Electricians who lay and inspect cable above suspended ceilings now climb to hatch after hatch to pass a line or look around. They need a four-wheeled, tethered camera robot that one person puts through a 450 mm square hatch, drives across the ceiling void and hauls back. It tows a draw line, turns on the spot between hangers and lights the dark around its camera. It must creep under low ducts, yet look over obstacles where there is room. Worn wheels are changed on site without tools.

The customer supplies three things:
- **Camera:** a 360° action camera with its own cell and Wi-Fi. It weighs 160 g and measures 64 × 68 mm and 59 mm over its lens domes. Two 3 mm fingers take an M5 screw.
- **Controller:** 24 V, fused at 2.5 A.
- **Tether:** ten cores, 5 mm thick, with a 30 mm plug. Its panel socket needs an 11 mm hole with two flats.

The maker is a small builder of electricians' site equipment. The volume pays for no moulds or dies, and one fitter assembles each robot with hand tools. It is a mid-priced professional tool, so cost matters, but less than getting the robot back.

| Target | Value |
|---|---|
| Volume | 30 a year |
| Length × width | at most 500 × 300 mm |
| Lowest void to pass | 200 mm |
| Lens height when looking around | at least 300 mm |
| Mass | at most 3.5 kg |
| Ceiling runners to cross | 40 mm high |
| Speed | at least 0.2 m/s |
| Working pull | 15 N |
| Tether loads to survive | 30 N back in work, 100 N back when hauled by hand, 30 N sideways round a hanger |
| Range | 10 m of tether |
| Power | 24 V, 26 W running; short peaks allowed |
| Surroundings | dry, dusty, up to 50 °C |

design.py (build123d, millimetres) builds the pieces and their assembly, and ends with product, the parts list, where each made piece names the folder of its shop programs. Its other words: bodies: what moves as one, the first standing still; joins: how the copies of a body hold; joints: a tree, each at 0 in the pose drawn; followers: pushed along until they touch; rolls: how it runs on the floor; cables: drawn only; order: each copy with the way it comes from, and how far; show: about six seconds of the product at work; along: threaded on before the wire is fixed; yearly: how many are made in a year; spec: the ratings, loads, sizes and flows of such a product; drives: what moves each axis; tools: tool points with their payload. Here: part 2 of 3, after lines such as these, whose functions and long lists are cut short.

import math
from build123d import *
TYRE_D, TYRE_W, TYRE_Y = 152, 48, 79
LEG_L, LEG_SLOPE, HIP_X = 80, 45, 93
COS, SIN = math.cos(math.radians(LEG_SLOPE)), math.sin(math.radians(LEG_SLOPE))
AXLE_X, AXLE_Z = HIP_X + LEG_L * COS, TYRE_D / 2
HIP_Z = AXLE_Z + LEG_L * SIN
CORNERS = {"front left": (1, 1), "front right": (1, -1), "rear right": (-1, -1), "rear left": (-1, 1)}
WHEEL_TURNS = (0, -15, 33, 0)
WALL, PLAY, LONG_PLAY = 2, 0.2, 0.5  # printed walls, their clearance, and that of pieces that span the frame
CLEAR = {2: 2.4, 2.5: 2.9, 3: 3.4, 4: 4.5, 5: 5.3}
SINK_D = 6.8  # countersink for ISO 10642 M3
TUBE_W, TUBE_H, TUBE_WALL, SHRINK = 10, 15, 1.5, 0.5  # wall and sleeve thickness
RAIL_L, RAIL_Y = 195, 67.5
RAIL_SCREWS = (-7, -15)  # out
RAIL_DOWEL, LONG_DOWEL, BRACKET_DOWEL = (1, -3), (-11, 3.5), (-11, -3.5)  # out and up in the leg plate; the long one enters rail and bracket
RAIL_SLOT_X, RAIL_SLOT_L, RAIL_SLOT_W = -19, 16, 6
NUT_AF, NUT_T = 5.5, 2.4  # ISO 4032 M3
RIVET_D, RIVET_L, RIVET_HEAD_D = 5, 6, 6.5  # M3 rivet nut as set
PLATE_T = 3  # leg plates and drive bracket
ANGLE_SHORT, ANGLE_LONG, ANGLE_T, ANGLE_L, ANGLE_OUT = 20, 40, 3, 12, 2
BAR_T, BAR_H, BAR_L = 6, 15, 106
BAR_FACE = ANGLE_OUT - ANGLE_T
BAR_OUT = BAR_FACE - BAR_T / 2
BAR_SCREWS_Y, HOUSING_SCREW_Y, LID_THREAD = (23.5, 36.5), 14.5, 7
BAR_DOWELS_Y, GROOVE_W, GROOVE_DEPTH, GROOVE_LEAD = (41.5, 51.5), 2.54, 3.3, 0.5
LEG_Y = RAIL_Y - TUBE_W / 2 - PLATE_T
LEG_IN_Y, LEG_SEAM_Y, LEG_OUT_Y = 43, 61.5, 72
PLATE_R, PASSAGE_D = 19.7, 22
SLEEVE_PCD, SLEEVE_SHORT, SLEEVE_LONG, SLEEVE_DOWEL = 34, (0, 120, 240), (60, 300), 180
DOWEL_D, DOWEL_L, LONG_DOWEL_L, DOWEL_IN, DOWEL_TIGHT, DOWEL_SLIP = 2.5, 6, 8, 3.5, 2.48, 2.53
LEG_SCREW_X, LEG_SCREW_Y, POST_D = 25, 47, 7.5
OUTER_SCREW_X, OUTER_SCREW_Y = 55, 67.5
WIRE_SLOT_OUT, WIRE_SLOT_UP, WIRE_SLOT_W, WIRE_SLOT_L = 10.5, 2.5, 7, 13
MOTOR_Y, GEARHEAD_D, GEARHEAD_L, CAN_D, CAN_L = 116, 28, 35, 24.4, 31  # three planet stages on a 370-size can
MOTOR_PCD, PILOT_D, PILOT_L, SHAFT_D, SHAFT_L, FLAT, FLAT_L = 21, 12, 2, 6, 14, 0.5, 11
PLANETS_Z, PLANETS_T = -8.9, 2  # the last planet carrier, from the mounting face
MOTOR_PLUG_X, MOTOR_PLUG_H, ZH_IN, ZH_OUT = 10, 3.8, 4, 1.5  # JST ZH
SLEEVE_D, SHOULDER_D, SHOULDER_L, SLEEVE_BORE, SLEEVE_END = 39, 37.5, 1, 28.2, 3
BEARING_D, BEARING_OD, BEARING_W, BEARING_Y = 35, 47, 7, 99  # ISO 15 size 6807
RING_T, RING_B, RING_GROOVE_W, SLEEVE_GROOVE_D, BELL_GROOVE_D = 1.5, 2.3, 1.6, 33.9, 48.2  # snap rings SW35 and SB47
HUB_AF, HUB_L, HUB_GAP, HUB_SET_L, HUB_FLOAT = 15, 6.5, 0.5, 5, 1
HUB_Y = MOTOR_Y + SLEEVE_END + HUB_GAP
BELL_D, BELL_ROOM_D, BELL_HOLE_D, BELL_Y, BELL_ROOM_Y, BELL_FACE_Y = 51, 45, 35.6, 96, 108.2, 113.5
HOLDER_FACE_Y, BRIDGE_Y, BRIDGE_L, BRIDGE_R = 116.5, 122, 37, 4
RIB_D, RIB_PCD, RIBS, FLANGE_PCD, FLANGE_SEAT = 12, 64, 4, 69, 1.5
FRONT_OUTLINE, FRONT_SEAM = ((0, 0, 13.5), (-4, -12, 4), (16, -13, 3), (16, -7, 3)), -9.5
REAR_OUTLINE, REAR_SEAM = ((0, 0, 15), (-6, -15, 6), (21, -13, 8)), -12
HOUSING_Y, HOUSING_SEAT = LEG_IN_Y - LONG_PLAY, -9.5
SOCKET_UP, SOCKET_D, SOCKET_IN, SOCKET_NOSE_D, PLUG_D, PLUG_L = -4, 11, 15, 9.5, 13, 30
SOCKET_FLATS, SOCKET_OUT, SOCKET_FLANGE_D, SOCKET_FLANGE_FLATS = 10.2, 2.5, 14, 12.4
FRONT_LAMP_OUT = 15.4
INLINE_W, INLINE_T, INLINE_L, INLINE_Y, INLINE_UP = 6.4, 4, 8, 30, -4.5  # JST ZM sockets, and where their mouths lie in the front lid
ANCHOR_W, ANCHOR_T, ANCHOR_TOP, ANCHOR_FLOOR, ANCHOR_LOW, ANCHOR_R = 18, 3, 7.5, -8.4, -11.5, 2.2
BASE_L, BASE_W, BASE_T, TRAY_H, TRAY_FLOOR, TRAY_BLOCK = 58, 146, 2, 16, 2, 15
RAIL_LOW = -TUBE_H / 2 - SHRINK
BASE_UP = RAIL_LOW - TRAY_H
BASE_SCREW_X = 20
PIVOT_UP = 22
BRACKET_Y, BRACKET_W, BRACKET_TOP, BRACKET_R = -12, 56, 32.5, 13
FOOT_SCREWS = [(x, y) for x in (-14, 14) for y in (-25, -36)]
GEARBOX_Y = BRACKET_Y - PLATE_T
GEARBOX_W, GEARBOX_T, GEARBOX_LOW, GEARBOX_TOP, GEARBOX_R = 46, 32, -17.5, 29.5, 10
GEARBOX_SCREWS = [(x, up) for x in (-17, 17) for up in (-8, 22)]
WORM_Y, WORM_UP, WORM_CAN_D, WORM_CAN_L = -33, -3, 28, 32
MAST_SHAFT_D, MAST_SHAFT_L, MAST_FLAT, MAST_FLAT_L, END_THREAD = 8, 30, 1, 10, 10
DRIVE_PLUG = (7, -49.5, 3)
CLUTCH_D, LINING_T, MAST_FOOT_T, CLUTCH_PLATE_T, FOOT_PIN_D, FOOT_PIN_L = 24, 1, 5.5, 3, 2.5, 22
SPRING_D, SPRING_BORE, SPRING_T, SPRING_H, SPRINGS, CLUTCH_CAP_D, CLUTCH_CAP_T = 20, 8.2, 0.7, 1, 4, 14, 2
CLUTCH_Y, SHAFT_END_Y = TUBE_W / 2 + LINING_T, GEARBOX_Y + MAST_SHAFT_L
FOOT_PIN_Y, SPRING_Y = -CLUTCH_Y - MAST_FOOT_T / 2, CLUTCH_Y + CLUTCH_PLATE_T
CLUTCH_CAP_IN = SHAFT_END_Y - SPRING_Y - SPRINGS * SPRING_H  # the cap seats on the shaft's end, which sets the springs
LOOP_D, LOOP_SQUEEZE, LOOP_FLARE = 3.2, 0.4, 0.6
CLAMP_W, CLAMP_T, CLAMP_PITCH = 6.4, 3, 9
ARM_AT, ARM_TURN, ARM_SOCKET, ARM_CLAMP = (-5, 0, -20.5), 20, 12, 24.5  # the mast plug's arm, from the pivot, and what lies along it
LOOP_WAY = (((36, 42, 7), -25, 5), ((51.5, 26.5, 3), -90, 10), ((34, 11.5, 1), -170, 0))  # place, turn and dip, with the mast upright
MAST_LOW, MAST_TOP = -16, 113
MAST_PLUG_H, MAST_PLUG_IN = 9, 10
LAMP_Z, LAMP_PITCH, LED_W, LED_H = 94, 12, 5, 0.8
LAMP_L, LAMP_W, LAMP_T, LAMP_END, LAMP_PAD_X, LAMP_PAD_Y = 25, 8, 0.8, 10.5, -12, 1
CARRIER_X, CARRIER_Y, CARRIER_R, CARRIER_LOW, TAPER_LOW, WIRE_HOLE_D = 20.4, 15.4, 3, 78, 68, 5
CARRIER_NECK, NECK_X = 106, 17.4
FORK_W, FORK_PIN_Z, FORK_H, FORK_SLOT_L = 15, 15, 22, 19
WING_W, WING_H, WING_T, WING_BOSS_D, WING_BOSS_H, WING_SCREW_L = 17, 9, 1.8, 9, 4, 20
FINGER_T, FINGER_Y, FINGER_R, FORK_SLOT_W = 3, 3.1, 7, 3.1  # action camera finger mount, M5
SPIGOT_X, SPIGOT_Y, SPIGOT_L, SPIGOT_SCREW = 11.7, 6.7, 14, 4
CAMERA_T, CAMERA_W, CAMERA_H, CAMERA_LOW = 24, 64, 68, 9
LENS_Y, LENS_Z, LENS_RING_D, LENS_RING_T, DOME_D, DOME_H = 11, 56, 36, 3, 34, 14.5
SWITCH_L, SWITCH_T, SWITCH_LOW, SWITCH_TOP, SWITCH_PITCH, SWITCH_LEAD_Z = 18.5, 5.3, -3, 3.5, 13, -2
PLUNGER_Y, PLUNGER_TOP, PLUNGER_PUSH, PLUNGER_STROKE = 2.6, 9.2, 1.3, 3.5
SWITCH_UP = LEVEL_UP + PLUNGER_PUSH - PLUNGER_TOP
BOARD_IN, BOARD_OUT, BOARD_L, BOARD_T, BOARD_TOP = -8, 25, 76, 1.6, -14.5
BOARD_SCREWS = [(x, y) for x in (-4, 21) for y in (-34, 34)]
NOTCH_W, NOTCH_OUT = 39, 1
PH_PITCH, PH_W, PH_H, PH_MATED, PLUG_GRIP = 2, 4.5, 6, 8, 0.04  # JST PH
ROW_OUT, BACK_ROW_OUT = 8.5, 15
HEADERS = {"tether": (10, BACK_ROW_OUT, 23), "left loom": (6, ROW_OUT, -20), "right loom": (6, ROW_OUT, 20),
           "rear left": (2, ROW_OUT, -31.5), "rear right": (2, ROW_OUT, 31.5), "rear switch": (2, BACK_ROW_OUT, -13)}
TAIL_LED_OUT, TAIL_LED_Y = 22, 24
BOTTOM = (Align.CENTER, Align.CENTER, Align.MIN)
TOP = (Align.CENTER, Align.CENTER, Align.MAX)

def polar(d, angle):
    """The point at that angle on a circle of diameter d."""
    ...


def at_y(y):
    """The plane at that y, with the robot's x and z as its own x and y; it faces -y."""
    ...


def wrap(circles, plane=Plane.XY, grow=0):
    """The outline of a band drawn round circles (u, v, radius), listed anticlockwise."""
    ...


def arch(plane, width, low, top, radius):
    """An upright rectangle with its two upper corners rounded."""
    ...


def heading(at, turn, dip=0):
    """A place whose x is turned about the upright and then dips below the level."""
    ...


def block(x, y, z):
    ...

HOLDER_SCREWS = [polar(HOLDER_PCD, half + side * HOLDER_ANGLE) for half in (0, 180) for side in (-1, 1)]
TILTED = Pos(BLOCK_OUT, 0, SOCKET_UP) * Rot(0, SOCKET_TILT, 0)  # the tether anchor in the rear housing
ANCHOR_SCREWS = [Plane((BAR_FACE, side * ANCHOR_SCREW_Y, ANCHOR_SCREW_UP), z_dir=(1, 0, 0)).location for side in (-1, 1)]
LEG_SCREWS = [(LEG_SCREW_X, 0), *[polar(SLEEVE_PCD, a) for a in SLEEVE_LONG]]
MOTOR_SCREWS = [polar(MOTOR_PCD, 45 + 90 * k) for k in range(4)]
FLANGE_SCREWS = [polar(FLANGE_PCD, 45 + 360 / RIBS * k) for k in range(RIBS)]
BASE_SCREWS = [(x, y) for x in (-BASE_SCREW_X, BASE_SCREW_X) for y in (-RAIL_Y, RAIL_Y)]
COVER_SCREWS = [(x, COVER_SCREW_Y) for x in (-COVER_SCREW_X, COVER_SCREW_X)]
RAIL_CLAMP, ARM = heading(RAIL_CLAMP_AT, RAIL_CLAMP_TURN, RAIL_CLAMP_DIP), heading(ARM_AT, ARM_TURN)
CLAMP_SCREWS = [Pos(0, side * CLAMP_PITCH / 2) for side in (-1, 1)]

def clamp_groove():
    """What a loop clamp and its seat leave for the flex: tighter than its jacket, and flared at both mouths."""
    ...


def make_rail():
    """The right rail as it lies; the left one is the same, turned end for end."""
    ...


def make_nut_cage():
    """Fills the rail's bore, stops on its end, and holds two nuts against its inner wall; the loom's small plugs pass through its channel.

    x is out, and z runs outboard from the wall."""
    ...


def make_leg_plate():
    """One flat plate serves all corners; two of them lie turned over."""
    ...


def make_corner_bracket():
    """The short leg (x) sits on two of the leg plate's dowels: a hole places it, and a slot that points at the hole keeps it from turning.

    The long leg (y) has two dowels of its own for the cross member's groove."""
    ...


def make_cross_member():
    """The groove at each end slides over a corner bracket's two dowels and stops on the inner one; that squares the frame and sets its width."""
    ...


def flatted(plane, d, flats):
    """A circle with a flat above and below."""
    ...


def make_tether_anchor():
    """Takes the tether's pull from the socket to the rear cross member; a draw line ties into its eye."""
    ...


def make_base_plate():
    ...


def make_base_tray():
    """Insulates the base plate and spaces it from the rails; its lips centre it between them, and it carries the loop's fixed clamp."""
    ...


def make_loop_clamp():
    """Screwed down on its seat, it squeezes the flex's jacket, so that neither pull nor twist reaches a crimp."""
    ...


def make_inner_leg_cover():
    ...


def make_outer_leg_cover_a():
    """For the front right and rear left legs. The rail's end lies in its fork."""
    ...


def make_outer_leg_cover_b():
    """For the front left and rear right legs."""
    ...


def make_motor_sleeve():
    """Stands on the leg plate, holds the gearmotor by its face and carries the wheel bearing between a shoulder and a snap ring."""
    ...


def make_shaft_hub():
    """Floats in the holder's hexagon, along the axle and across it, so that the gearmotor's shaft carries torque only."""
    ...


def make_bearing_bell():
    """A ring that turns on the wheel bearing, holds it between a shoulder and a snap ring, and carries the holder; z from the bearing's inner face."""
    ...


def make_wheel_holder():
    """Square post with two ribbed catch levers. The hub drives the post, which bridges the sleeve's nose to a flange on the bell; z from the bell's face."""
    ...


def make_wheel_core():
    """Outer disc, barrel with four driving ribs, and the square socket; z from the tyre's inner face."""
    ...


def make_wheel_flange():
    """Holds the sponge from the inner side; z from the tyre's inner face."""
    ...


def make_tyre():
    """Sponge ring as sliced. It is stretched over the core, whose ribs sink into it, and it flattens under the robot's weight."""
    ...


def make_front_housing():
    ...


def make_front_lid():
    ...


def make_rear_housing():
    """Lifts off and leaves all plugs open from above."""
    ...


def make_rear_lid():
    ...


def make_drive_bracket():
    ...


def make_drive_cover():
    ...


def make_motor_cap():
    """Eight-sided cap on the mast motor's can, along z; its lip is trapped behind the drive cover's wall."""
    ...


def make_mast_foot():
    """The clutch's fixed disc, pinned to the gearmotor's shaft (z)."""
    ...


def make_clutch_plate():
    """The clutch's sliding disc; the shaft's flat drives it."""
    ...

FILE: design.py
def make_clutch_cap():
    """Keeps everything on the shaft. It reaches over the shaft's end, so that the springs are centred before they are pressed; z from its floor."""
    with BuildPart() as cap:
        with Locations((0, 0, CLUTCH_CAP_T)):
            Cylinder(CLUTCH_CAP_D / 2, CLUTCH_CAP_T + CLUTCH_CAP_IN, align=TOP)
        Cylinder(MAST_SHAFT_D / 2 + 0.05, CLUTCH_CAP_IN, align=TOP, mode=Mode.SUBTRACT)
        chamfer(cap.edges().group_by(Axis.Z)[0].sort_by(SortBy.RADIUS)[0], 0.2)
        Hole(CLEAR[4] / 2)
    return cap.part


def make_mast():
    with BuildPart() as mast:
        with BuildSketch(Plane.XY.offset(MAST_LOW)):
            Rectangle(TUBE_H, TUBE_W)
            Rectangle(TUBE_H - 2 * TUBE_WALL, TUBE_W - 2 * TUBE_WALL, mode=Mode.SUBTRACT)
        extrude(amount=MAST_TOP - MAST_LOW)
        with BuildSketch(Plane.XZ):  # both walls ride on the shaft
            Circle(MAST_SHAFT_D / 2)
            with Locations((0, LAMP_Z + LAMP_PAD_X)):
                Circle(WIRE_HOLE_D / 2)
        extrude(amount=TUBE_W, both=True, mode=Mode.SUBTRACT)
        with Locations(Plane((0, 0, LAMP_Z + LAMP_PAD_X), z_dir=(1, 0, 0))):
            Hole(WIRE_HOLE_D / 2)
        with BuildSketch(Plane.XZ):
            with Locations((0, MAST_TOP - SPIGOT_SCREW)):
                Circle(CLEAR[3] / 2)
        extrude(amount=-TUBE_W, mode=Mode.SUBTRACT)
    return mast.part


def make_mast_plug():
    """Closes the mast's foot and leads its wires past the shaft; its arm holds the lamps' socket and the loop's moving clamp. z from the mast's end."""
    arm = Pos(0, 0, -MAST_LOW) * ARM
    seat, top = arm * Pos(ARM_CLAMP, 0), -arm.position.Z
    low, tail, side, roof = top - MAST_PLUG_H, ARM_SOCKET - INLINE_L, (INLINE_W + PLAY) / 2, (INLINE_T + PLAY) / 2
    with BuildPart() as plug:
        Box(TUBE_H - 2 * (TUBE_WALL + PLAY), TUBE_W - 2 * (TUBE_WALL + PLAY), MAST_PLUG_IN, align=BOTTOM)
        chamfer(plug.edges().group_by(Axis.Z)[-1], 0.5)
        Box(TUBE_H, TUBE_W, MAST_PLUG_H, align=TOP)
        add(arm * block((tail - WALL, ARM_SOCKET), (-side - WALL, side + WALL), (low, top)))
        outline = ((tail + side, 0, side + WALL), *[(ARM_CLAMP, y, CLAMP_W / 2) for y in (-CLAMP_PITCH / 2, CLAMP_PITCH / 2)])
        extrude(wrap(outline, Plane(arm)), low)
        add(arm * block((tail, ARM_CLAMP - CLAMP_W / 2 - 0.6), (-side, side), (low, roof)), mode=Mode.SUBTRACT)  # the socket's pocket, and room to plug in
        add(arm * block((0, tail), (-1.2, 1.2), (low, roof)), mode=Mode.SUBTRACT)
        add(block((ARM_AT[0] - 1, ARM_AT[0] + 1), (-1.4, 1.4), (-MAST_PLUG_H, MAST_PLUG_IN)), mode=Mode.SUBTRACT)
        add(seat * clamp_groove(), mode=Mode.SUBTRACT)
        with Locations(*[seat * screw for screw in CLAMP_SCREWS]):  # for the inserts
            Hole(3 / 2)
    return plug.part


def make_lamp_collar():
    """The tapered lower end of the lamp carrier, which closes its channels; z from the mast's pivot."""
    with BuildPart() as collar:
        with BuildSketch(Plane.XY.offset(TAPER_LOW)):
            RectangleRounded(TUBE_H + 2, TUBE_W + 2, 0.8)
        with BuildSketch(Plane.XY.offset(CARRIER_LOW)):
            RectangleRounded(CARRIER_X, CARRIER_Y, CARRIER_R)
        loft()
        Box(TUBE_H + 2 * PLAY, TUBE_W + 2 * PLAY, MAST_TOP, align=BOTTOM, mode=Mode.SUBTRACT)
    return collar.part


def make_lamp_carrier():
    """Slides down over the four lamp boards; z from the mast's pivot."""
    room = LAMP_T + LED_H + 0.3
    with BuildPart() as carrier:
        for z, depth in ((CARRIER_LOW, CARRIER_X), (CARRIER_NECK, CARRIER_X), (MAST_TOP, NECK_X)):  # it narrows toward the fork
            with BuildSketch(Plane.XY.offset(z)):
                RectangleRounded(depth, CARRIER_Y, CARRIER_R)
        loft(ruled=True)
        with Locations((0, 0, CARRIER_LOW)):
            Box(TUBE_H + 2 * PLAY, TUBE_W + 2 * PLAY, MAST_TOP, align=BOTTOM, mode=Mode.SUBTRACT)
            for x, y in ((TUBE_H + 2 * room, LAMP_W + 2 * PLAY), (LAMP_W + 2 * PLAY, TUBE_W + 2 * room)):
                Box(x, y, LAMP_Z + LAMP_END + 0.5 - CARRIER_LOW, align=BOTTOM, mode=Mode.SUBTRACT)
        with BuildSketch(Plane.XY.offset(CARRIER_LOW)):  # room for the links between the boards
            RectangleRounded(TUBE_H + 2 * room, TUBE_W + 2 * room, CARRIER_R - CARRIER_X / 2 + TUBE_H / 2 + room)
        extrude(amount=LAMP_Z + LAMP_PAD_X + 1.5 - CARRIER_LOW, mode=Mode.SUBTRACT)
        with Locations((0, 0, LAMP_Z - LAMP_PITCH / 2), (0, 0, LAMP_Z + LAMP_PITCH / 2)):
            Box(CARRIER_X, LED_W + 0.6, LED_W + 0.6, mode=Mode.SUBTRACT)
        with Locations((0, 0, LAMP_Z + LAMP_PITCH / 2)):
            Box(LED_W + 0.6, CARRIER_Y, LED_W + 0.6, mode=Mode.SUBTRACT)
        with BuildSketch(Plane.XZ):
            with Locations((0, MAST_TOP - SPIGOT_SCREW)):
                Circle(CLEAR[3] / 2)
        extrude(amount=-CARRIER_Y, mode=Mode.SUBTRACT)
    return carrier.part


def make_camera_fork():
    """Three prongs for the camera's fingers, on a spigot that enters the mast."""
    with BuildPart() as fork:
        Box(FORK_W, FORK_W, FORK_H, align=BOTTOM)
        Box(SPIGOT_X, SPIGOT_Y, SPIGOT_L, align=TOP)
        chamfer(fork.edges().group_by(Axis.Z)[0], 0.5)
        with BuildSketch(Plane.YZ):  # deep enough for the outer prongs to spring shut
            with Locations((-FINGER_Y, FORK_H), (FINGER_Y, FORK_H)):
                SlotOverall(2 * FORK_SLOT_L, FORK_SLOT_W, rotation=90)
        extrude(amount=FORK_W, both=True, mode=Mode.SUBTRACT)
        with BuildSketch(Plane.XZ):
            with Locations((0, FORK_PIN_Z)):
                Circle(CLEAR[5] / 2)
            with Locations((0, -SPIGOT_SCREW)):
                Circle(3 / 2)
        extrude(amount=FORK_W, both=True, mode=Mode.SUBTRACT)
    return fork.part


# ================================================================ Boards
def make_driver_board():
    with BuildPart() as board:
        with BuildSketch() as outline:
            with Locations(((BOARD_IN + BOARD_OUT) / 2, 0)):
                Rectangle(BOARD_OUT - BOARD_IN, BOARD_L)
            with Locations((NOTCH_OUT, 0)):
                Rectangle(20, NOTCH_W, align=(Align.MAX, Align.CENTER), mode=Mode.SUBTRACT)
            fillet(outline.vertices(), 1)
            with Locations(*BOARD_SCREWS):
                Circle(2.2 / 2, mode=Mode.SUBTRACT)
        extrude(amount=BOARD_T)
    return board.part


def make_twin_lamp_board():
    """Two LEDs and their ballast; the origin lies between the LEDs."""
    with BuildPart() as board:
        with Locations((LAMP_END, 0)):
            Box(LAMP_L, LAMP_W, LAMP_T, align=(Align.MAX, Align.CENTER, Align.MIN))
    return board.part


def make_single_lamp_board():
    """The same outline with one LED."""
    return make_twin_lamp_board()


# ================================================================ Bought parts
def make_rail_sleeve():
    """Heat-shrink tube as shrunk, opened at the screws, the slot and the leg plates."""
    with BuildPart() as sleeve:
        with BuildSketch(Plane.YZ):
            RectangleRounded(TUBE_W + 2 * SHRINK, TUBE_H + 2 * SHRINK, 0.9)
            Rectangle(TUBE_W, TUBE_H, mode=Mode.SUBTRACT)
        extrude(amount=RAIL_L / 2 - 0.8, both=True)
        with BuildSketch():
            with Locations((RAIL_SLOT_X, 0)):
                SlotOverall(RAIL_SLOT_L, RAIL_SLOT_W)
        extrude(amount=TUBE_H, mode=Mode.SUBTRACT)
        with Locations((-BASE_SCREW_X, 0), (BASE_SCREW_X, 0)):
            Cylinder(RIVET_HEAD_D / 2 + PLAY, TUBE_H, align=TOP, mode=Mode.SUBTRACT)
        with Locations((-HIP_X, TUBE_W / 2), (HIP_X, TUBE_W / 2)):
            Box(2 * PLATE_R + 1, 2, 2 * TUBE_H, align=(Align.CENTER, Align.MIN, Align.CENTER), mode=Mode.SUBTRACT)
    return sleeve.part


def make_grommet(length, width, sheet):
    """Lines a wire slot; z from the face that its flange lies on."""
    with BuildPart() as grommet:
        for z, height, grow in ((-1, 1, 2), (0, sheet, 0), (sheet, 0.5, 0.8)):
            with BuildSketch(Plane.XY.offset(z)):
                SlotOverall(length + grow, width + grow)
                SlotOverall(length - 2, width - 2, mode=Mode.SUBTRACT)
            extrude(amount=height)
    return grommet.part


def make_mast_sleeve():
    """Opened on both sides for the clutch's linings."""
    with BuildPart() as sleeve:
        with BuildSketch(Plane.XY.offset(MAST_LOW)):
            RectangleRounded(TUBE_H + 2 * SHRINK, TUBE_W + 2 * SHRINK, 0.9)
            Rectangle(TUBE_H, TUBE_W, mode=Mode.SUBTRACT)
        extrude(amount=TAPER_LOW - MAST_LOW)
        with Locations(*[Plane((0, side * TUBE_W / 2, 0), z_dir=(0, side, 0)) for side in (-1, 1)]):
            Cylinder(CLUTCH_D / 2 + 0.3, LINING_T, align=BOTTOM, mode=Mode.SUBTRACT)
    return sleeve.part


def motor_socket(plane, grip=0):
    """The keyed outline of a motor's plug."""
    with BuildSketch(plane) as outline:
        Rectangle(4.5, 2.8 + grip)
        Rectangle(2.6, 0.8, align=(Align.MIN, Align.CENTER))
    return outline.sketch


def make_motor_plug():
    """z from the socket's mouth."""
    with BuildPart() as plug:
        extrude(motor_socket(Plane.XY.offset(-ZH_IN), PLUG_GRIP), ZH_IN + ZH_OUT)
    return plug.part


def make_inline_socket():
    """Takes a motor plug on the end of a short lead; z from its mouth."""
    with BuildPart() as socket:
        Box(INLINE_W, INLINE_T, INLINE_L, align=TOP)
        extrude(motor_socket(Plane.XY), -ZH_IN, mode=Mode.SUBTRACT)
    return socket.part


WHEEL_SOCKET = Plane((MOTOR_PLUG_X, 0, -GEARHEAD_L - CAN_L - MOTOR_PLUG_H / 2), x_dir=(0, 1, 0), z_dir=(1, 0, 0))
DRIVE_SOCKET = Plane(DRIVE_PLUG, x_dir=(0, 0, 1), z_dir=(-1, 0, 0))


def make_wheel_gearmotor():
    """Planetary gearmotor; z from its mounting face."""
    rear = -GEARHEAD_L - CAN_L
    with BuildPart() as motor:
        Cylinder(GEARHEAD_D / 2, GEARHEAD_L, align=TOP)
        chamfer(motor.edges().filter_by(GeomType.CIRCLE), 0.6)
        Cylinder(PILOT_D / 2, PILOT_L, align=BOTTOM)
        Cylinder(CAN_D / 2, -rear, align=TOP)
        with Locations((0, 0, rear)):
            Cylinder(6.4 / 2, 2, align=TOP)
        add(block((MOTOR_PLUG_X - 6, MOTOR_PLUG_X), (-3, 3), (rear - MOTOR_PLUG_H, rear)))
        extrude(motor_socket(WHEEL_SOCKET), -ZH_IN, mode=Mode.SUBTRACT)
        with Locations((0, 0, PILOT_L)):
            Cylinder(SHAFT_D / 2 + 0.02, PILOT_L + 10, align=TOP, mode=Mode.SUBTRACT)
        with Locations((0, 0, PLANETS_Z)):
            Cylinder(PILOT_D / 2 + 0.1, PLANETS_T + 0.2, mode=Mode.SUBTRACT)
        with Locations(*MOTOR_SCREWS):
            Cylinder(3 / 2, 6, align=TOP, mode=Mode.SUBTRACT)
    return motor.part


def make_d_shaft(d, play, length, flat, flat_l):
    """A gearmotor's output; its flat looks along x."""
    with BuildPart() as shaft:
        with Locations((0, 0, length)):
            Cylinder((d - play) / 2, length + 9.9, align=TOP)
        chamfer(shaft.edges().sort_by(Axis.Z)[-1], 0.3)
        add(block((d / 2 - flat, d), (-d, d), (length - flat_l, length)), mode=Mode.SUBTRACT)
    return shaft.part


def make_wheel_shaft():
    """With the last planet carrier, by which the gearhead keeps its shaft."""
    plain = make_d_shaft(SHAFT_D, 0.02, SHAFT_L, FLAT, FLAT_L)
    with BuildPart() as shaft:
        add(plain)
        with Locations((0, 0, PLANETS_Z)):
            Cylinder(PILOT_D / 2, PLANETS_T)
    return shaft.part


def make_mast_shaft():
    """With its cross hole and its tapped end."""
    plain = make_d_shaft(MAST_SHAFT_D, 0.04, MAST_SHAFT_L, MAST_FLAT, MAST_FLAT_L)
    with BuildPart() as shaft:
        add(plain)
        with Locations(Plane((0, 0, FOOT_PIN_Y - GEARBOX_Y), z_dir=(0, 1, 0))):
            Hole(FOOT_PIN_D / 2)
        with Locations((0, 0, MAST_SHAFT_L)):
            Hole(4 / 2, END_THREAD)
    return shaft.part


def make_mast_gearmotor():
    """Self-locking worm gearmotor, its can pointing aft."""
    x, y, up = DRIVE_PLUG
    with BuildPart() as motor:
        extrude(arch(at_y(GEARBOX_Y), GEARBOX_W, GEARBOX_LOW, GEARBOX_TOP, GEARBOX_R), GEARBOX_T, dir=(0, -1, 0))
        chamfer(motor.faces().sort_by(Axis.Z)[0].edges().filter_by(Axis.X), 1)
        with Locations(Plane((-GEARBOX_W / 2, WORM_Y, WORM_UP), z_dir=(-1, 0, 0))):
            Cylinder(WORM_CAN_D / 2 - 0.1, WORM_CAN_L, align=BOTTOM)
        add(block((x, x + 7), (y - 2.5, GEARBOX_Y - GEARBOX_T), (up - 3, up + 3)))
        extrude(motor_socket(DRIVE_SOCKET), -ZH_IN, mode=Mode.SUBTRACT)
        with Locations(Plane((0, GEARBOX_Y + PILOT_L, PIVOT_UP), z_dir=(0, 1, 0))):
            Cylinder(PILOT_D / 2, PILOT_L, align=TOP)
            Cylinder(MAST_SHAFT_D / 2 + 0.02, PILOT_L + 10, align=TOP, mode=Mode.SUBTRACT)
        with Locations(*[Plane((x, GEARBOX_Y, up), z_dir=(0, 1, 0)) for x, up in GEARBOX_SCREWS]):
            Cylinder(3 / 2, 6, align=TOP, mode=Mode.SUBTRACT)
    return motor.part


def make_ring(bore, outside, width):
    with BuildPart() as ring:
        Cylinder(outside / 2, width, align=BOTTOM)
        Hole(bore / 2)
    return ring.part


def make_bearing_ring(bore, outside):
    plain = make_ring(bore, outside, BEARING_W)
    with BuildPart() as ring:
        add(plain)
        chamfer([e for e in ring.edges().filter_by(GeomType.CIRCLE) if round(2 * e.radius) in (BEARING_D, BEARING_OD)], 0.3)
    return ring.part


def make_snap_ring(bore):
    """Flat snap ring as it lies in its groove."""
    plain = make_ring(bore, bore + 2 * RING_B, RING_T)
    with BuildPart() as ring:
        add(plain)
        Box(bore, 4, RING_T, align=(Align.MIN, Align.CENTER, Align.MIN), mode=Mode.SUBTRACT)
    return ring.part


def make_disc_spring():
    """As pressed; it stands on the edge of its bore."""
    bore, rim, cone = SPRING_BORE / 2, SPRING_D / 2, SPRING_H - SPRING_T
    with BuildPart() as spring:
        with BuildSketch(Plane.XZ):
            Polygon((bore, 0), (rim, cone), (rim, SPRING_H), (bore, SPRING_T), align=None)
        revolve(axis=Axis.Z)
    return spring.part


def make_foot_pin():
    """Slotted spring pin as driven in."""
    with BuildPart() as pin:
        Cylinder((FOOT_PIN_D + PLUG_GRIP) / 2, FOOT_PIN_L)
        chamfer(pin.edges().filter_by(GeomType.CIRCLE), 0.25)
        Hole(FOOT_PIN_D / 2 - 0.5)
        Box(FOOT_PIN_D, 0.3, FOOT_PIN_L, align=(Align.MIN, Align.CENTER, Align.CENTER), mode=Mode.SUBTRACT)
    return pin.part


def make_rivet_nut():
    """As set; z from the face that its head lies on."""
    r, bulge = RIVET_D / 2, RIVET_HEAD_D / 2
    with BuildPart() as nut:
        with BuildSketch(Plane.XZ):
            Polygon((3 / 2, -SHRINK), (bulge, -SHRINK), (bulge, 0), (r, 0), (r, TUBE_WALL), (bulge, TUBE_WALL), (bulge, TUBE_WALL + 0.8),
                    (r, TUBE_WALL + 0.8), (r, RIVET_L), (3 / 2, RIVET_L), align=None)
        revolve(axis=Axis.Z)
    return nut.part


def make_camera():
    """Two-lens 360 degree action camera; z from the hole in its fingers."""
    middle, top = CAMERA_LOW + CAMERA_H / 2, CAMERA_LOW + CAMERA_H
    with BuildPart() as camera:
        with BuildSketch(Plane.YZ):
            with Locations((0, middle)):
                RectangleRounded(CAMERA_W, CAMERA_H, 9)
        extrude(amount=CAMERA_T / 2, both=True)
        fillet(camera.edges().group_by(Axis.X)[0] + camera.edges().group_by(Axis.X)[-1], 2)
        for side in (-1, 1):
            with Locations(Plane((side * CAMERA_T / 2, side * LENS_Y, LENS_Z), z_dir=(side, 0, 0))):
                Cylinder(LENS_RING_D / 2, LENS_RING_T, align=BOTTOM)
            with BuildSketch(at_y(side * FINGER_Y)):
                Circle(FINGER_R)
                Rectangle(2 * FINGER_R, CAMERA_LOW, align=(Align.CENTER, Align.MIN))
                Circle(CLEAR[5] / 2, mode=Mode.SUBTRACT)
            extrude(amount=FINGER_T / 2, both=True)
        with BuildSketch(at_y(-CAMERA_W / 2)):  # seams of the side door and its button
            for z, w, h in ((middle - 5, 18, 40), (middle - 10, 10, 11)):
                with Locations((0, z)):
                    RectangleRounded(w, h, 2.5)
                    RectangleRounded(w - 1.2, h - 1.2, 1.9, mode=Mode.SUBTRACT)
        extrude(amount=-0.5, mode=Mode.SUBTRACT)
        with BuildSketch(Plane.XY.offset(top)):  # shutter button
            with Locations((0, -14)):
                RectangleRounded(10, 13, 3)
        extrude(amount=0.5)
        with BuildSketch(Plane.YZ.offset(CAMERA_T / 2)):  # microphone holes beside the front lens
            with Locations((-18, LENS_Z)):
                with GridLocations(2.5, 2.5, 3, 3):
                    Circle(1.2 / 2)
        extrude(amount=-1, mode=Mode.SUBTRACT)
        with BuildSketch(Plane.YZ.offset(-CAMERA_T / 2)):  # screen
            with Locations((0, CAMERA_LOW + 17)):
                RectangleRounded(44, 24, 2)
        extrude(amount=0.3, mode=Mode.SUBTRACT)
    return camera.part


def cap_radius(d, h):
    """Radius of the sphere whose cap is d across and h high."""
    return (d * d / 4 + h * h) / (2 * h)


def make_camera_lens():
    with BuildPart() as lens:
        with Locations((0, 0, 5 - cap_radius(22, 5))):
            Sphere(cap_radius(22, 5))
        split(bisect_by=Plane.XY)
    return lens.part


def make_lens_dome():
    radius = cap_radius(DOME_D, DOME_H)
    with BuildPart() as dome:
        with Locations((0, 0, DOME_H - radius)):
            Sphere(radius)
            Sphere(radius - 1, mode=Mode.SUBTRACT)
        split(bisect_by=Plane.XY)
    return dome.part


def make_switch():
    """Its screw hole and its post lie along x, its back at x = 0; its two leads leave the end by the post."""
    with BuildPart() as switch:
        add(block((0, SWITCH_T), (-SWITCH_L / 2, SWITCH_L / 2), (SWITCH_LOW, SWITCH_TOP)))
        with Locations(Plane((0, SWITCH_PITCH / 2, 0), z_dir=(1, 0, 0))):
            Hole(3.3 / 2)
        with Locations(Plane((0, -SWITCH_PITCH / 2, 0), z_dir=(-1, 0, 0))):
            Cylinder(3 / 2, 1.5, align=BOTTOM)
        with Locations((SWITCH_T / 2, PLUNGER_Y, SWITCH_TOP)):
            Cylinder(4 / 2, 1, align=BOTTOM)
            Cylinder(1.9 / 2, 2 * PLUNGER_STROKE + 1, mode=Mode.SUBTRACT)
    return switch.part


def make_plunger():
    with BuildPart() as plunger:
        with Locations((SWITCH_T / 2, PLUNGER_Y, PLUNGER_TOP)):
            Cylinder(1.8 / 2, PLUNGER_TOP - SWITCH_TOP + 0.5, align=TOP)
        fillet(plunger.edges().sort_by(Axis.Z)[-1], 0.6)
    return plunger.part


def make_tether_socket():
    """Ten-pole panel socket, fitted from behind; z from the outer face of the anchor's head."""
    behind = Plane.XY.offset(-ANCHOR_T)
    with BuildPart() as socket:
        extrude(flatted(behind, SOCKET_D, SOCKET_FLATS), ANCHOR_T + SOCKET_OUT)
        extrude(flatted(behind, SOCKET_FLANGE_D, SOCKET_FLANGE_FLATS), -1.5)
        Cylinder((SOCKET_NOSE_D + PLUG_GRIP) / 2, SOCKET_OUT + 7.5, align=BOTTOM)
        Cylinder(8 / 2, SOCKET_IN, align=TOP)
    return socket.part


def make_tether_plug():
    r = PLUG_D / 2
    with BuildPart() as plug:
        with BuildSketch(Plane.XZ):
            Polygon((SOCKET_NOSE_D / 2, 0), (r - 0.5, 0), (r, 0.5), (r, 5), (r - 0.5, 5.5), (r - 0.5, 7), (r, 7.5), (r, 13), (r - 1, 14),
                    (r - 1, 19), (r - 0.5, 19.5), (r - 0.5, 25), (r - 2, 27), (r - 2.5, PLUG_L), (0, PLUG_L), (0, 7.5), (SOCKET_NOSE_D / 2, 7.5), align=None)
        revolve(axis=Axis.Z)
    return plug.part


def make_header(ways):
    """Shrouded board socket with its keyway; the pins stand along y."""
    length = (ways - 1) * PH_PITCH + 3.9
    with BuildPart() as header:
        Box(PH_W, length, PH_H, align=BOTTOM)
        with Locations((0, 0, PH_H)):
            Box(PH_W - 1, length - 1, 4.5, align=TOP, mode=Mode.SUBTRACT)
            Box(PH_W, 1, 4.5, align=(Align.MIN, Align.CENTER, Align.MAX), mode=Mode.SUBTRACT)
    return header.part


def make_lead_plug(ways):
    length = (ways - 1) * PH_PITCH + 3.9
    with BuildPart() as plug:
        with Locations((0, 0, PH_H)):
            Box(PH_W - 1 + PLUG_GRIP, length - 1, 4.5, align=TOP)
            Box(PH_W / 2, 0.9, 4.5, align=(Align.MIN, Align.CENTER, Align.MAX))
            Box(PH_W, length, PH_MATED - PH_H, align=BOTTOM)
    return plug.part


def make_flat_led():
    with BuildPart() as led:
        Box(LED_W, LED_W, LED_H, align=BOTTOM)
    return led.part


def make_tail_led():
    """3 mm LED in a right-angle holder, shining along x."""
    high = REAR_SEAM - BOARD_TOP
    with BuildPart() as led:
        Box(6, 4.6, 4.6, align=BOTTOM)
        with Locations(Plane((0, 0, high), z_dir=(1, 0, 0))):
            Cylinder(3 / 2, 7.5, align=BOTTOM)
        fillet(led.edges().filter_by(GeomType.CIRCLE).sort_by(Axis.X)[-1], 1.4)
    return led.part

# Screw heads by standard and thread: diameter, height, key.
HEADS = {"ISO4762": {2: (3.8, 2, 1.5), 2.5: (4.5, 2.5, 2), 3: (5.5, 3, 2.5)},
         "ISO7380": {2.5: (4.7, 1.4, 1.5), 3: (5.7, 1.65, 2), 4: (7.6, 2.2, 2.5)},
         "ISO10642": {3: (6.72, 0, 2)},
         "ISO4026": {4: (4, 0, 2)}}


def make_screw(standard, d, length):
    head, high, key = HEADS[standard][d]
    r, big, tip = d / 2, head / 2, 0.12 * d
    crown = {"ISO4762": [(r, 0), (big, 0), (big, 0.9 * high), (big - 0.1 * high, high)],
             "ISO7380": [(r, 0), (big, 0), (big, 0.15 * high), (0.9 * big, 0.4 * high), (0.68 * big, 0.75 * high), (0.45 * big, high)],
             "ISO10642": [(r, r - big), (big, 0)],
             "ISO4026": [(r, 0)]}[standard]
    with BuildPart() as screw:
        with BuildSketch(Plane.XZ):
            Polygon((0, -length), (r - tip, -length), (r, tip - length), *crown, (0, high), align=None)
        revolve(axis=Axis.Z)
        with BuildSketch(Plane.XY.offset(high)):
            RegularPolygon(key / 2, 6, major_radius=False)
        extrude(amount=-0.55 * (high or key), mode=Mode.SUBTRACT)
    return screw.part


def make_camera_screw():
    """Wing screw, small enough to turn under the camera; its wings lie along x."""
    boss, ear = WING_BOSS_D / 2, WING_W / 2 - WING_H / 3
    with BuildPart() as screw:
        Cylinder(5 / 2, WING_SCREW_L, align=TOP)
        chamfer(screw.edges().sort_by(Axis.Z)[0], 0.6)
        Cone(boss, boss - 1, WING_BOSS_H, align=BOTTOM)
        for side in (-1, 1):
            extrude(wrap(((side * (boss - 1.5), 1.5, 1), (side * ear, WING_H * 2 / 3, WING_H / 3)), Plane.XZ), WING_T / 2, both=True)
    return screw.part


def make_insert(d, length):
    with BuildPart() as insert:
        Cylinder((d + 1) / 2, length, align=TOP)
        Hole(d / 2)
    return insert.part


def make_dowel(length):
    with BuildPart() as dowel:
        Cylinder(DOWEL_D / 2, length, align=BOTTOM)
        chamfer(dowel.edges().filter_by(GeomType.CIRCLE), 0.25)
    return dowel.part


def make_nut(d, flats, height):
    with BuildPart() as nut:
        with BuildSketch():
            RegularPolygon(flats / 2, 6, major_radius=False)
            Circle(d / 2, mode=Mode.SUBTRACT)
        extrude(amount=height)
    return nut.part


# ================================================================ Places
def facing(point, way):
    """A place at the point, with z along the way."""
    return Plane(point, z_dir=way).location


def leg_place(end, side):
    return Plane((end * AXLE_X, side * LEG_Y, AXLE_Z), x_dir=(-end * COS, 0, SIN), z_dir=(0, side, 0)).location


def wheel_place(end, side, turn):
    """On the axle in the robot's middle plane, z outboard."""
    return Pos(end * AXLE_X, 0, AXLE_Z) * Rot(0, turn, 0) * Plane(x_dir=(1, 0, 0), z_dir=(0, side, 0), origin=(0, 0, 0)).location


def hip_point(end, out, y, up):
    return Vector(end * (HIP_X + out), y, HIP_Z + up)


def on_plate(end, side, at, depth):
    """A place in a leg plate beside the hip, that far outboard of its inner face."""
    return facing(hip_point(end, at[0], side * (LEG_Y + depth), at[1]), (0, side, 0))


def on_shaft(y):
    """A place on the mast's shaft, z toward its end."""
    return MAST * Plane((0, y, 0), x_dir=(1, 0, 0), z_dir=(0, 1, 0)).location


UP, DOWN, OVER = (0, 0, 1), (0, 0, -1), Rot(180, 0, 0)
FRAME = Pos(0, 0, HIP_Z)
MAST = Pos(0, 0, HIP_Z + PIVOT_UP)
CAMERA = MAST * Pos(0, 0, MAST_TOP + FORK_PIN_Z)
FRONT, REAR = Pos(HIP_X, 0, HIP_Z), Pos(-HIP_X, 0, HIP_Z) * Rot(0, 0, 180)
BOARD = REAR * Pos(0, 0, BOARD_TOP)
ANCHOR = REAR * TILTED
SOCKET = ANCHOR * Plane.YZ.location
CAGES = [Plane(hip_point(e, 0, s * (LEG_Y + PLATE_T + TUBE_WALL), 0), x_dir=(e, 0, 0), z_dir=(0, s, 0)).location for e, s in CORNERS.values()]
INLINES = [*[Plane(hip_point(1, ROW_OUT, side * INLINE_Y, INLINE_UP), x_dir=UP, z_dir=(0, side, 0)).location for side in (1, -1)],  # head lamp, front switch, mast lamps
           MAST * ARM * Plane.YZ.offset(ARM_SOCKET).location]
CLAMPS = [FRAME * RAIL_CLAMP, MAST * ARM * Pos(ARM_CLAMP, 0)]
RAILS = [FRAME * Rot(0, 0, turn) * Pos(0, -RAIL_Y, 0) for turn in (180, 0)]
LEGS = [leg_place(*corner) for corner in CORNERS.values()]
MOTORS = [leg * Pos(0, 0, MOTOR_Y - LEG_Y) for leg in LEGS]
WHEELS = [wheel_place(*corner, turn) for corner, turn in zip(CORNERS.values(), WHEEL_TURNS)]
SWITCHES = [end * Pos(BAR_FACE, 0, SWITCH_UP) for end in (FRONT, REAR)]
LENSES = [CAMERA * facing((side * (CAMERA_T / 2 + LENS_RING_T), side * LENS_Y, LENS_Z), (side, 0, 0)) for side in (1, -1)]
TWIN_LAMPS = [*[MAST * Plane((side * TUBE_H / 2, 0, LAMP_Z), x_dir=UP, z_dir=(side, 0, 0)).location for side in (1, -1)],
              FRONT * Plane((FRONT_LAMP_OUT, 0, FRONT_SEAM), x_dir=(0, -1, 0), z_dir=(1, 0, 0)).location]
SINGLE_LAMPS = [MAST * Plane((0, side * TUBE_W / 2, LAMP_Z), x_dir=UP, z_dir=(0, side, 0)).location for side in (-1, 1)]


def header_places(ways):
    return [BOARD * Pos(x, y, 0) for count, x, y in HEADERS.values() if count == ways]


if __name__ == "__main__":
    corners = list(CORNERS.values())
    rail, rail_sleeve, nut_cage, leg_plate = make_rail(), make_rail_sleeve(), make_nut_cage(), make_leg_plate()
    rail_nut, rivet_nut, motor_plug, inline_socket = make_nut(3, NUT_AF, NUT_T), make_rivet_nut(), make_motor_plug(), make_inline_socket()
    grommet, rail_grommet = make_grommet(WIRE_SLOT_L, WIRE_SLOT_W, PLATE_T), make_grommet(RAIL_SLOT_L, RAIL_SLOT_W, TUBE_WALL + SHRINK)
    corner_bracket, cross_member, inner_cover = make_corner_bracket(), make_cross_member(), make_inner_leg_cover()
    outer_a, outer_b, motor_sleeve = make_outer_leg_cover_a(), make_outer_leg_cover_b(), make_motor_sleeve()
    gearmotor, motor_shaft, hub, bell = make_wheel_gearmotor(), make_wheel_shaft(), make_shaft_hub(), make_bearing_bell()
    dowel, long_dowel = make_dowel(DOWEL_L), make_dowel(LONG_DOWEL_L)
    sleeve_ring, bell_ring = make_snap_ring(SLEEVE_GROOVE_D), make_snap_ring(BELL_GROOVE_D - 2 * RING_B)
    inner_ring, outer_ring = make_bearing_ring(BEARING_D, 39), make_bearing_ring(39.2, BEARING_OD)
    holder, core, flange, tyre = make_wheel_holder(), make_wheel_core(), make_wheel_flange(), make_tyre()
    switch, plunger, lens, dome = make_switch(), make_plunger(), make_camera_lens(), make_lens_dome()
    twin, single, flat_led, tail_led = make_twin_lamp_board(), make_single_lamp_board(), make_flat_led(), make_tail_led()
    headers, plugs = ({ways: make(ways) for ways in (2, 6, 10)} for make in (make_header, make_lead_plug))
    cap = {size: make_screw("ISO4762", *size) for size in ((2, 4), (2, 6), (2.5, 8), (2.5, 20), (3, 8), (3, 10), (3, 20))}
    button = {size: make_screw("ISO7380", *size) for size in ((2.5, 6), (3, 6), (3, 8), (3, 10), (3, 12), (3, 25), (4, 8), (4, 10))}
    sunk, hub_grub = make_screw("ISO10642", 3, 8), make_screw("ISO4026", 4, HUB_SET_L)
    lining, disc_spring, loop_clamp = make_ring(SPRING_BORE, CLUTCH_D, LINING_T), make_disc_spring(), make_loop_clamp()
    insert = {size: make_insert(*size) for size in ((2, 3), (2.5, 4), (3, 3), (3, 4))}
    under_base, sink = BASE_UP - BASE_T, (SINK_D - HEADS["ISO10642"][3][0]) / 2

    assembly = Compound(children=[
        *[place * rail for place in RAILS],  # Rail
        *[place * rail_sleeve for place in RAILS],  # Rail sleeve
        *[FRAME * Pos(x, y, -TUBE_H / 2) * rivet_nut for x, y in sorted(BASE_SCREWS, key=lambda at: -at[1])],  # Rivet nut
        *[place * Pos(RAIL_SLOT_X, 0, -RAIL_LOW) * OVER * rail_grommet for place in RAILS],  # Rail grommet
        *[place * nut_cage for place in CAGES],  # Nut cage
        *[place * Pos(out, 0, 0) * Rot(0, 0, 30) * rail_nut for place in CAGES for out in RAIL_SCREWS],  # Rail nut
        *[leg * (Pos(0, 0, PLATE_T) * OVER if e == s else Pos()) * leg_plate for leg, (e, s) in zip(LEGS, corners)],  # Leg plate
        *[Plane(hip_point(e, WIRE_SLOT_OUT, s * LEG_Y, WIRE_SLOT_UP), x_dir=UP, z_dir=(0, s, 0)).location * grommet for e, s in corners],  # Leg grommet
        *[on_plate(e, s, RAIL_DOWEL, 0) * dowel for e, s in corners],  # Rail dowel
        *[on_plate(e, s, LONG_DOWEL, (PLATE_T - LONG_DOWEL_L) / 2) * long_dowel for e, s in corners],  # Long dowel
        *[on_plate(e, s, BRACKET_DOWEL, PLATE_T - DOWEL_L) * dowel for e, s in corners],  # Bracket dowel
        *[facing(hip_point(e, ANGLE_OUT, s * y, 0), (-e, 0, 0)) * dowel for e, s in corners for y in BAR_DOWELS_Y],  # Member dowel
        *[Plane(hip_point(e, ANGLE_OUT, s * LEG_Y, 0), x_dir=(-e, 0, 0), z_dir=(0, 0, e * s)).location * corner_bracket for e, s in corners],  # Corner bracket
        *[facing(hip_point(e, out, s * (LEG_Y - ANGLE_T), 0), (0, -s, 0)) * cap[3, 10] for e, s in corners for out in RAIL_SCREWS],  # Rail screw
        *[end * Pos(BAR_OUT, 0, 0) * cross_member for end in (FRONT, REAR)],  # Cross member
        *[facing(hip_point(e, ANGLE_OUT, s * y, 0), (e, 0, 0)) * button[4, 8] for e, s in corners for y in BAR_SCREWS_Y],  # Cross screw
        *[leg * Pos(0, 0, PLATE_T) * motor_sleeve for leg in LEGS],  # Motor sleeve
        *[leg * Pos(*polar(SLEEVE_PCD, SLEEVE_DOWEL), PLATE_T + DOWEL_IN - DOWEL_L) * dowel for leg in LEGS],  # Sleeve dowel
        *[leg * Pos(*polar(SLEEVE_PCD, a)) * OVER * cap[2.5, 8] for leg in LEGS for a in SLEEVE_SHORT],  # Sleeve screw
        *[place * gearmotor for place in MOTORS],  # Wheel gearmotor
        *[place * WHEEL_SOCKET.location * motor_plug for place in MOTORS],  # Motor plug
        *[place * Pos(x, y, SLEEVE_END - sink) * sunk for place in MOTORS for x, y in MOTOR_SCREWS],  # Motor screw
        *[leg * Pos(0, 0, BEARING_Y - LEG_Y) * inner_ring for leg in LEGS],  # Bearing inner ring
        *[leg * Pos(0, 0, BEARING_Y + BEARING_W - LEG_Y) * sleeve_ring for leg in LEGS],  # Sleeve snap ring
        *[leg * inner_cover for leg in LEGS],  # Inner leg cover
        *[leg * outer_a for leg in LEGS[1::2]],  # Outer leg cover A
        *[leg * outer_b for leg in LEGS[0::2]],  # Outer leg cover B
        *[leg * Pos(LEG_SCREW_X, 0, PLATE_T) * OVER * insert[2.5, 4] for leg in LEGS],  # Leg insert
        *[leg * Pos(x, y, LEG_SCREW_Y - LEG_Y) * OVER * cap[2.5, 20] for leg in LEGS for x, y in LEG_SCREWS],  # Leg screw
        *[leg * Pos(OUTER_SCREW_X, 0, OUTER_SCREW_Y - LEG_Y) * cap[2.5, 8] for leg in LEGS],  # Outer cover screw
        *[wheel * Pos(0, 0, MOTOR_Y) * motor_shaft for wheel in WHEELS],  # Wheel shaft
        *[wheel * Pos(0, 0, BEARING_Y) * outer_ring for wheel in WHEELS],  # Bearing outer ring
        *[wheel * Pos(0, 0, HUB_Y) * Rot(0, 0, -90) * hub for wheel in WHEELS],  # Shaft hub
        *[wheel * facing((SHAFT_D / 2 - FLAT + HUB_SET_L, 0, HUB_Y + HUB_L / 2), (1, 0, 0)) * hub_grub for wheel in WHEELS],  # Hub set screw
        *[wheel * Pos(0, 0, BEARING_Y) * bell for wheel in WHEELS],  # Bearing bell
        *[wheel * Pos(0, 0, BEARING_Y - RING_T) * bell_ring for wheel in WHEELS],  # Bell snap ring
        *[wheel * Pos(0, 0, BELL_FACE_Y) * holder for wheel in WHEELS],  # Wheel holder
        *[wheel * Pos(x, y, HOLDER_FACE_Y - sink) * sunk for wheel in WHEELS for x, y in HOLDER_SCREWS],  # Holder screw
        *[wheel * Pos(0, 0, TYRE_Y) * core for wheel in WHEELS],  # Wheel core
        *[wheel * Pos(0, 0, TYRE_Y) * tyre for wheel in WHEELS],  # Tyre
        *[wheel * Pos(0, 0, TYRE_Y) * flange for wheel in WHEELS],  # Wheel flange
        *[wheel * Pos(x, y, TYRE_Y) * OVER * insert[2.5, 4] for wheel in WHEELS for x, y in FLANGE_SCREWS],  # Core insert
        *[wheel * Pos(x, y, TYRE_Y - FLANGE_SEAT) * OVER * button[2.5, 6] for wheel in WHEELS for x, y in FLANGE_SCREWS],  # Flange screw
        FRONT * make_front_housing(),  # Front housing-1
        FRONT * make_front_lid(),  # Front lid-1
        REAR * make_rear_housing(),  # Rear housing-1
        REAR * make_rear_lid(),  # Rear lid-1
        *[end * Pos(BAR_OUT, s * HOUSING_SCREW_Y, BAR_H / 2) * OVER * insert[3, 3] for end in (FRONT, REAR) for s in (-1, 1)],  # Housing insert
        *[end * Pos(BAR_OUT, s * HOUSING_SCREW_Y, HOUSING_SEAT) * OVER * cap[3, 20] for end in (FRONT, REAR) for s in (-1, 1)],  # Housing screw
        *[end * Pos(BAR_OUT, 0, HOUSING_SEAT) * OVER * cap[3, 8] for end in (FRONT, REAR)],  # Lid screw
        *[place * switch for place in SWITCHES],  # Limit switch
        *[place * plunger for place in SWITCHES],  # Switch plunger
        *[place * facing((SWITCH_T, SWITCH_PITCH / 2, 0), (1, 0, 0)) * button[3, 10] for place in SWITCHES],  # Switch screw
        *[place * inline_socket for place in INLINES],  # Inline socket
        *[place * motor_plug for place in INLINES],  # Inline plug
        ANCHOR * make_tether_anchor(),  # Tether anchor-1
        *[REAR * place * Pos(0, 0, -BAR_T) * OVER * button[3, 12] for place in ANCHOR_SCREWS],  # Anchor screw
        SOCKET * make_tether_socket(),  # Tether socket-1
        SOCKET * make_nut(SOCKET_D, 13, 2),  # Socket nut-1
        SOCKET * Pos(0, 0, SOCKET_OUT) * make_tether_plug(),  # Tether plug-1
        BOARD * Pos(0, 0, -BOARD_T) * make_driver_board(),  # Driver board-1
        *[BOARD * Pos(x, y, -BOARD_T) * insert[2, 3] for x, y in BOARD_SCREWS],  # Board insert
        *[BOARD * Pos(x, y, 0) * cap[2, 4] for x, y in BOARD_SCREWS],  # Board screw
        *[place * headers[10] for place in header_places(10)],  # Tether header
        *[place * headers[6] for place in header_places(6)],  # Loom header
        *[place * headers[2] for place in header_places(2)],  # Lead header
        *[place * plugs[10] for place in header_places(10)],  # Pigtail plug
        *[place * plugs[6] for place in header_places(6)],  # Loom plug
        *[place * plugs[2] for place in header_places(2)],  # Lead plug
        *[BOARD * Pos(TAIL_LED_OUT, s * TAIL_LED_Y, 0) * tail_led for s in (-1, 1)],  # Tail LED
        *[place * twin for place in TWIN_LAMPS],  # Twin lamp board
        *[place * single for place in SINGLE_LAMPS],  # Single lamp board
        *[place * Pos(s * LAMP_PITCH / 2, 0, LAMP_T) * flat_led for place in TWIN_LAMPS for s in (-1, 1)],  # White LED
        *[place * Pos(LAMP_PITCH / 2, 0, LAMP_T) * flat_led for place in SINGLE_LAMPS],  # White LED
        FRAME * Pos(0, 0, under_base) * make_base_plate(),  # Base plate-1
        FRAME * Pos(0, 0, BASE_UP) * make_base_tray(),  # Base tray-1
        *[FRAME * Pos(x, y, under_base) * OVER * button[3, 25] for x, y in BASE_SCREWS],  # Base screw
        FRAME * make_drive_bracket(),  # Drive bracket-1
        *[FRAME * Pos(x, y, under_base) * OVER * button[3, 6] for x, y in FOOT_SCREWS],  # Bracket screw
        FRAME * make_mast_gearmotor(),  # Mast gearmotor-1
        FRAME * DRIVE_SOCKET.location * motor_plug,  # Mast motor plug-1
        *[FRAME * facing((x, BRACKET_Y - sink, up), (0, 1, 0)) * sunk for x, up in GEARBOX_SCREWS],  # Gearbox screw
        FRAME * Plane((-GEARBOX_W / 2, WORM_Y, WORM_UP), x_dir=(0, -1, 0), z_dir=(-1, 0, 0)).location * make_motor_cap(),  # Motor cap-1
        FRAME * make_drive_cover(),  # Drive cover-1
        *[FRAME * Pos(x, y, BASE_UP + TRAY_FLOOR) * OVER * insert[3, 4] for x, y in COVER_SCREWS],  # Cover insert
        *[FRAME * Pos(x, y, under_base) * OVER * button[3, 8] for x, y in COVER_SCREWS],  # Cover screw
        on_shaft(GEARBOX_Y) * make_mast_shaft(),  # Mast shaft-1
        on_shaft(-CLUTCH_Y - MAST_FOOT_T) * make_mast_foot(),  # Mast foot-1
        MAST * Pos(0, FOOT_PIN_Y, 0) * Rot(0, 0, 90) * make_foot_pin(),  # Foot pin-1
        *[on_shaft(y) * lining for y in (-CLUTCH_Y, TUBE_W / 2)],  # Friction washer
        on_shaft(CLUTCH_Y) * make_clutch_plate(),  # Clutch plate-1
        *[on_shaft(SPRING_Y + (k + k % 2) * SPRING_H) * Rot(180 * k, 0, 0) * disc_spring for k in range(SPRINGS)],  # Disc spring
        on_shaft(SHAFT_END_Y) * make_clutch_cap(),  # Clutch cap-1
        on_shaft(SHAFT_END_Y + CLUTCH_CAP_T) * button[4, 10],  # End screw-1
        MAST * make_mast(),  # Mast-1
        MAST * make_mast_sleeve(),  # Mast sleeve-1
        MAST * Pos(0, 0, MAST_LOW) * make_mast_plug(),  # Mast plug-1
        *[place * loop_clamp for place in CLAMPS],  # Loop clamp
        *[place * screw * insert[2, 3] for place in CLAMPS for screw in CLAMP_SCREWS],  # Clamp insert
        *[place * screw * Pos(0, 0, CLAMP_T) * cap[2, 6] for place in CLAMPS for screw in CLAMP_SCREWS],  # Clamp screw
        MAST * make_lamp_collar(),  # Lamp collar-1
        MAST * make_lamp_carrier(),  # Lamp carrier-1
        MAST * Pos(0, 0, MAST_TOP) * make_camera_fork(),  # Camera fork-1
        MAST * facing((0, CARRIER_Y / 2, MAST_TOP - SPIGOT_SCREW), (0, 1, 0)) * button[3, 10],  # Fork screw-1
        CAMERA * make_camera(),  # Camera-1
        *[place * lens for place in LENSES],  # Camera lens
        *[place * dome for place in LENSES],  # Lens dome
        CAMERA * Plane((0, -FORK_W / 2, 0), x_dir=UP, z_dir=(0, -1, 0)).location * make_camera_screw(),  # Camera screw-1
        CAMERA * facing((0, FORK_W / 2, 0), (0, 1, 0)) * make_nut(5, 8, 4.7),  # Camera nut-1
    ])

# ================================================================ Wiring
WIRE_D, WIRE_R, TIGHT_R = 1, 4.5, 3.5  # 26 AWG, and its bend radii
TETHER_D = 5  # ten cores of 26 AWG
LANES = (3.7, 1.7, -0.3, -2.3)  # heights of the leads in housings, hips and rails
LANE_Y = RAIL_Y + 1.8
LEG_WIRE_Y = MOTOR_Y - GEARHEAD_L - CAN_L - MOTOR_PLUG_H / 2
PLUG_UP = BOARD_TOP + PH_MATED


def wire(points, finish, d=WIRE_D, radius=WIRE_R, body="frame"):
    """A wire along straights through the points, bent at each corner."""
    points = [Vector(p) for p in points]
    ways = [(b - a).normalized() for a, b in zip(points, points[1:])]
    through = [(points[0], ways[0])]
    for corner, before, after in zip(points[1:], ways, ways[1:]):
        back = radius * math.tan(math.radians(before.get_angle(after)) / 2)
        through += [(corner - before * back, before), (corner + after * back, after)]
    through.append((points[-1], ways[-1]))
    through = [b for a, b in zip([None] + through, through) if not a or (a[0] - b[0]).length > 0.2]
    return {"d": d, "finish": finish, "through": [[body, [round(v, 2) for v in p], [round(v, 3) for v in way]] for p, way in through]}


def side_by_side(points, across):
    """The two lines of a twin lead that starts with its wires side by side along across."""
    points, offset, offsets = [Vector(p) for p in points], Vector(across) * WIRE_D / 2, []
    ways = [(b - a).normalized() for a, b in zip(points, points[1:])]
    for before, after in zip(ways[:1] + ways, ways + ways[-1:]):
        middle = (before + after).normalized()
        offsets.append(offset - before * (offset.dot(middle) / before.dot(middle)))
        offset -= middle * (2 * offset.dot(middle))
    return [[p + o * sign for p, o in zip(points, offsets)] for sign in (1, -1)]


def lead(points, radius=WIRE_R, across=(0, 1, 0)):
    """A red and a black wire along the points."""
    return [wire(line, finish, radius=radius) for line, finish in zip(side_by_side(points, across), ("red plastic", "black plastic"))]


def from_board(y, lane):
    return [hip_point(-1, ROW_OUT, y, PLUG_UP), hip_point(-1, ROW_OUT, y, LANES[lane])]


def into_rail(side, lane):
    """From the loom's plug through the rear hip and the leg plate into the rail's open end."""
    up, y = LANES[lane], abs(HEADERS["left loom"][2]) + (lane - 1) * 2 * PH_PITCH
    return [*from_board(side * y, lane), *[hip_point(-1, out, side * y, up) for out, y in ((ROW_OUT, LEG_IN_Y + 4), (WIRE_SLOT_OUT, LEG_Y - 4), (WIRE_SLOT_OUT, LANE_Y))]]


def down_leg(end, side):
    """Inside the inner leg cover, round its screw post, to the motor's socket."""
    return [(end * (AXLE_X - x * COS + aside * SIN), side * LEG_WIRE_Y, AXLE_Z + x * SIN + aside * COS)
            for x, aside in ((LEG_SCREW_X + 8, 7), (LEG_SCREW_X - 3, 7), (MOTOR_PLUG_X + 6, 0), (MOTOR_PLUG_X + ZH_OUT, 0))]


def to_front(side, lane, y):
    """On along the rail, and in through the front leg plate as far as y."""
    return [*into_rail(side, lane), *[hip_point(1, WIRE_SLOT_OUT, side * v, LANES[lane]) for v in (LANE_Y, y)]]


def to_inline(side):
    """Through a rail and a front hip to the plug in the front lid."""
    return lead([*to_front(side, 1, LEG_Y - 4), *[hip_point(1, ROW_OUT, side * y, INLINE_UP) for y in (LEG_IN_Y + 1, INLINE_Y + ZH_OUT)]])


def short_lead(*points):
    """The two wires that a switch or lamp comes with."""
    return lead(points, TIGHT_R, UP)


def from_switch(end, y):
    return [hip_point(end, BAR_FACE + SWITCH_T / 2, -end * v, SWITCH_UP + SWITCH_LEAD_Z) for v in (SWITCH_L / 2, y)]


def head_lamp_lead():
    """From its socket, in a slack turn, to the back of the board."""
    return short_lead(hip_point(1, ROW_OUT, INLINE_Y - INLINE_L, INLINE_UP), hip_point(1, ROW_OUT, INLINE_Y - INLINE_L - 3, INLINE_UP),
                      hip_point(1, 3, 13, INLINE_UP + 1), hip_point(1, 3, 4, INLINE_UP), hip_point(1, 9, 4, FRONT_SEAM + 1.5),
                      hip_point(1, 9, -LAMP_PAD_X, FRONT_SEAM), hip_point(1, FRONT_LAMP_OUT, -LAMP_PAD_X, FRONT_SEAM))


def on_frame(*points):
    return [Vector(x, y, HIP_Z + up) for x, y, up in points]


def on_mast(*points):
    return [Vector(x, y, HIP_Z + PIVOT_UP + z) for x, y, z in points]


def passing(places, aside=0):
    """A cable's way through places (body, location), along the x of each and that far to its left."""
    return [[body, [round(v, 2) for v in (place * Pos(0, aside)).position], [round(v, 3) for v in Plane(place).x_dir]] for body, place in places]


def mast_loop():
    """A two-core flex, stripped inside the left rail. Its jacket is clamped beside the rail and on the mast's arm, and its plug lies behind that clamp.

    The free loop is 81 long. Its ends lie 44 to 61 apart as the mast folds, and it bends no tighter than three and a half diameters."""
    (fixed, moving), back = CLAMPS, Rot(0, 0, 180)
    jacket = [*[("frame", fixed * Pos(x, 0)) for x in (-CLAMP_W, CLAMP_W / 2)],
              *[(body, FRAME * heading(*place)) for body, place in zip(("frame", "frame", "mast"), LOOP_WAY)],
              *[("mast", moving * Pos(x, 0) * back) for x in (CLAMP_W / 2, -CLAMP_W / 2 - 2)]]
    plug = ("mast", MAST * ARM * Pos(ARM_SOCKET + ZH_OUT, 0) * back)
    in_rail = on_frame((-5, LANE_Y, LANES[0]), (5, RAIL_Y, LANES[0]), (14.5, RAIL_Y, LANES[0]))
    wires = lead([*into_rail(1, 0), *in_rail, *[(fixed * Pos(x, 0)).position for x in (-13, -CLAMP_W)]], TIGHT_R)
    for core, side in zip(wires, (1, -1)):
        core["through"] += passing([*jacket[1:], plug], side * WIRE_D / 2)
    return [*wires, {"d": LOOP_D, "finish": "black rubber", "through": passing(jacket)}]
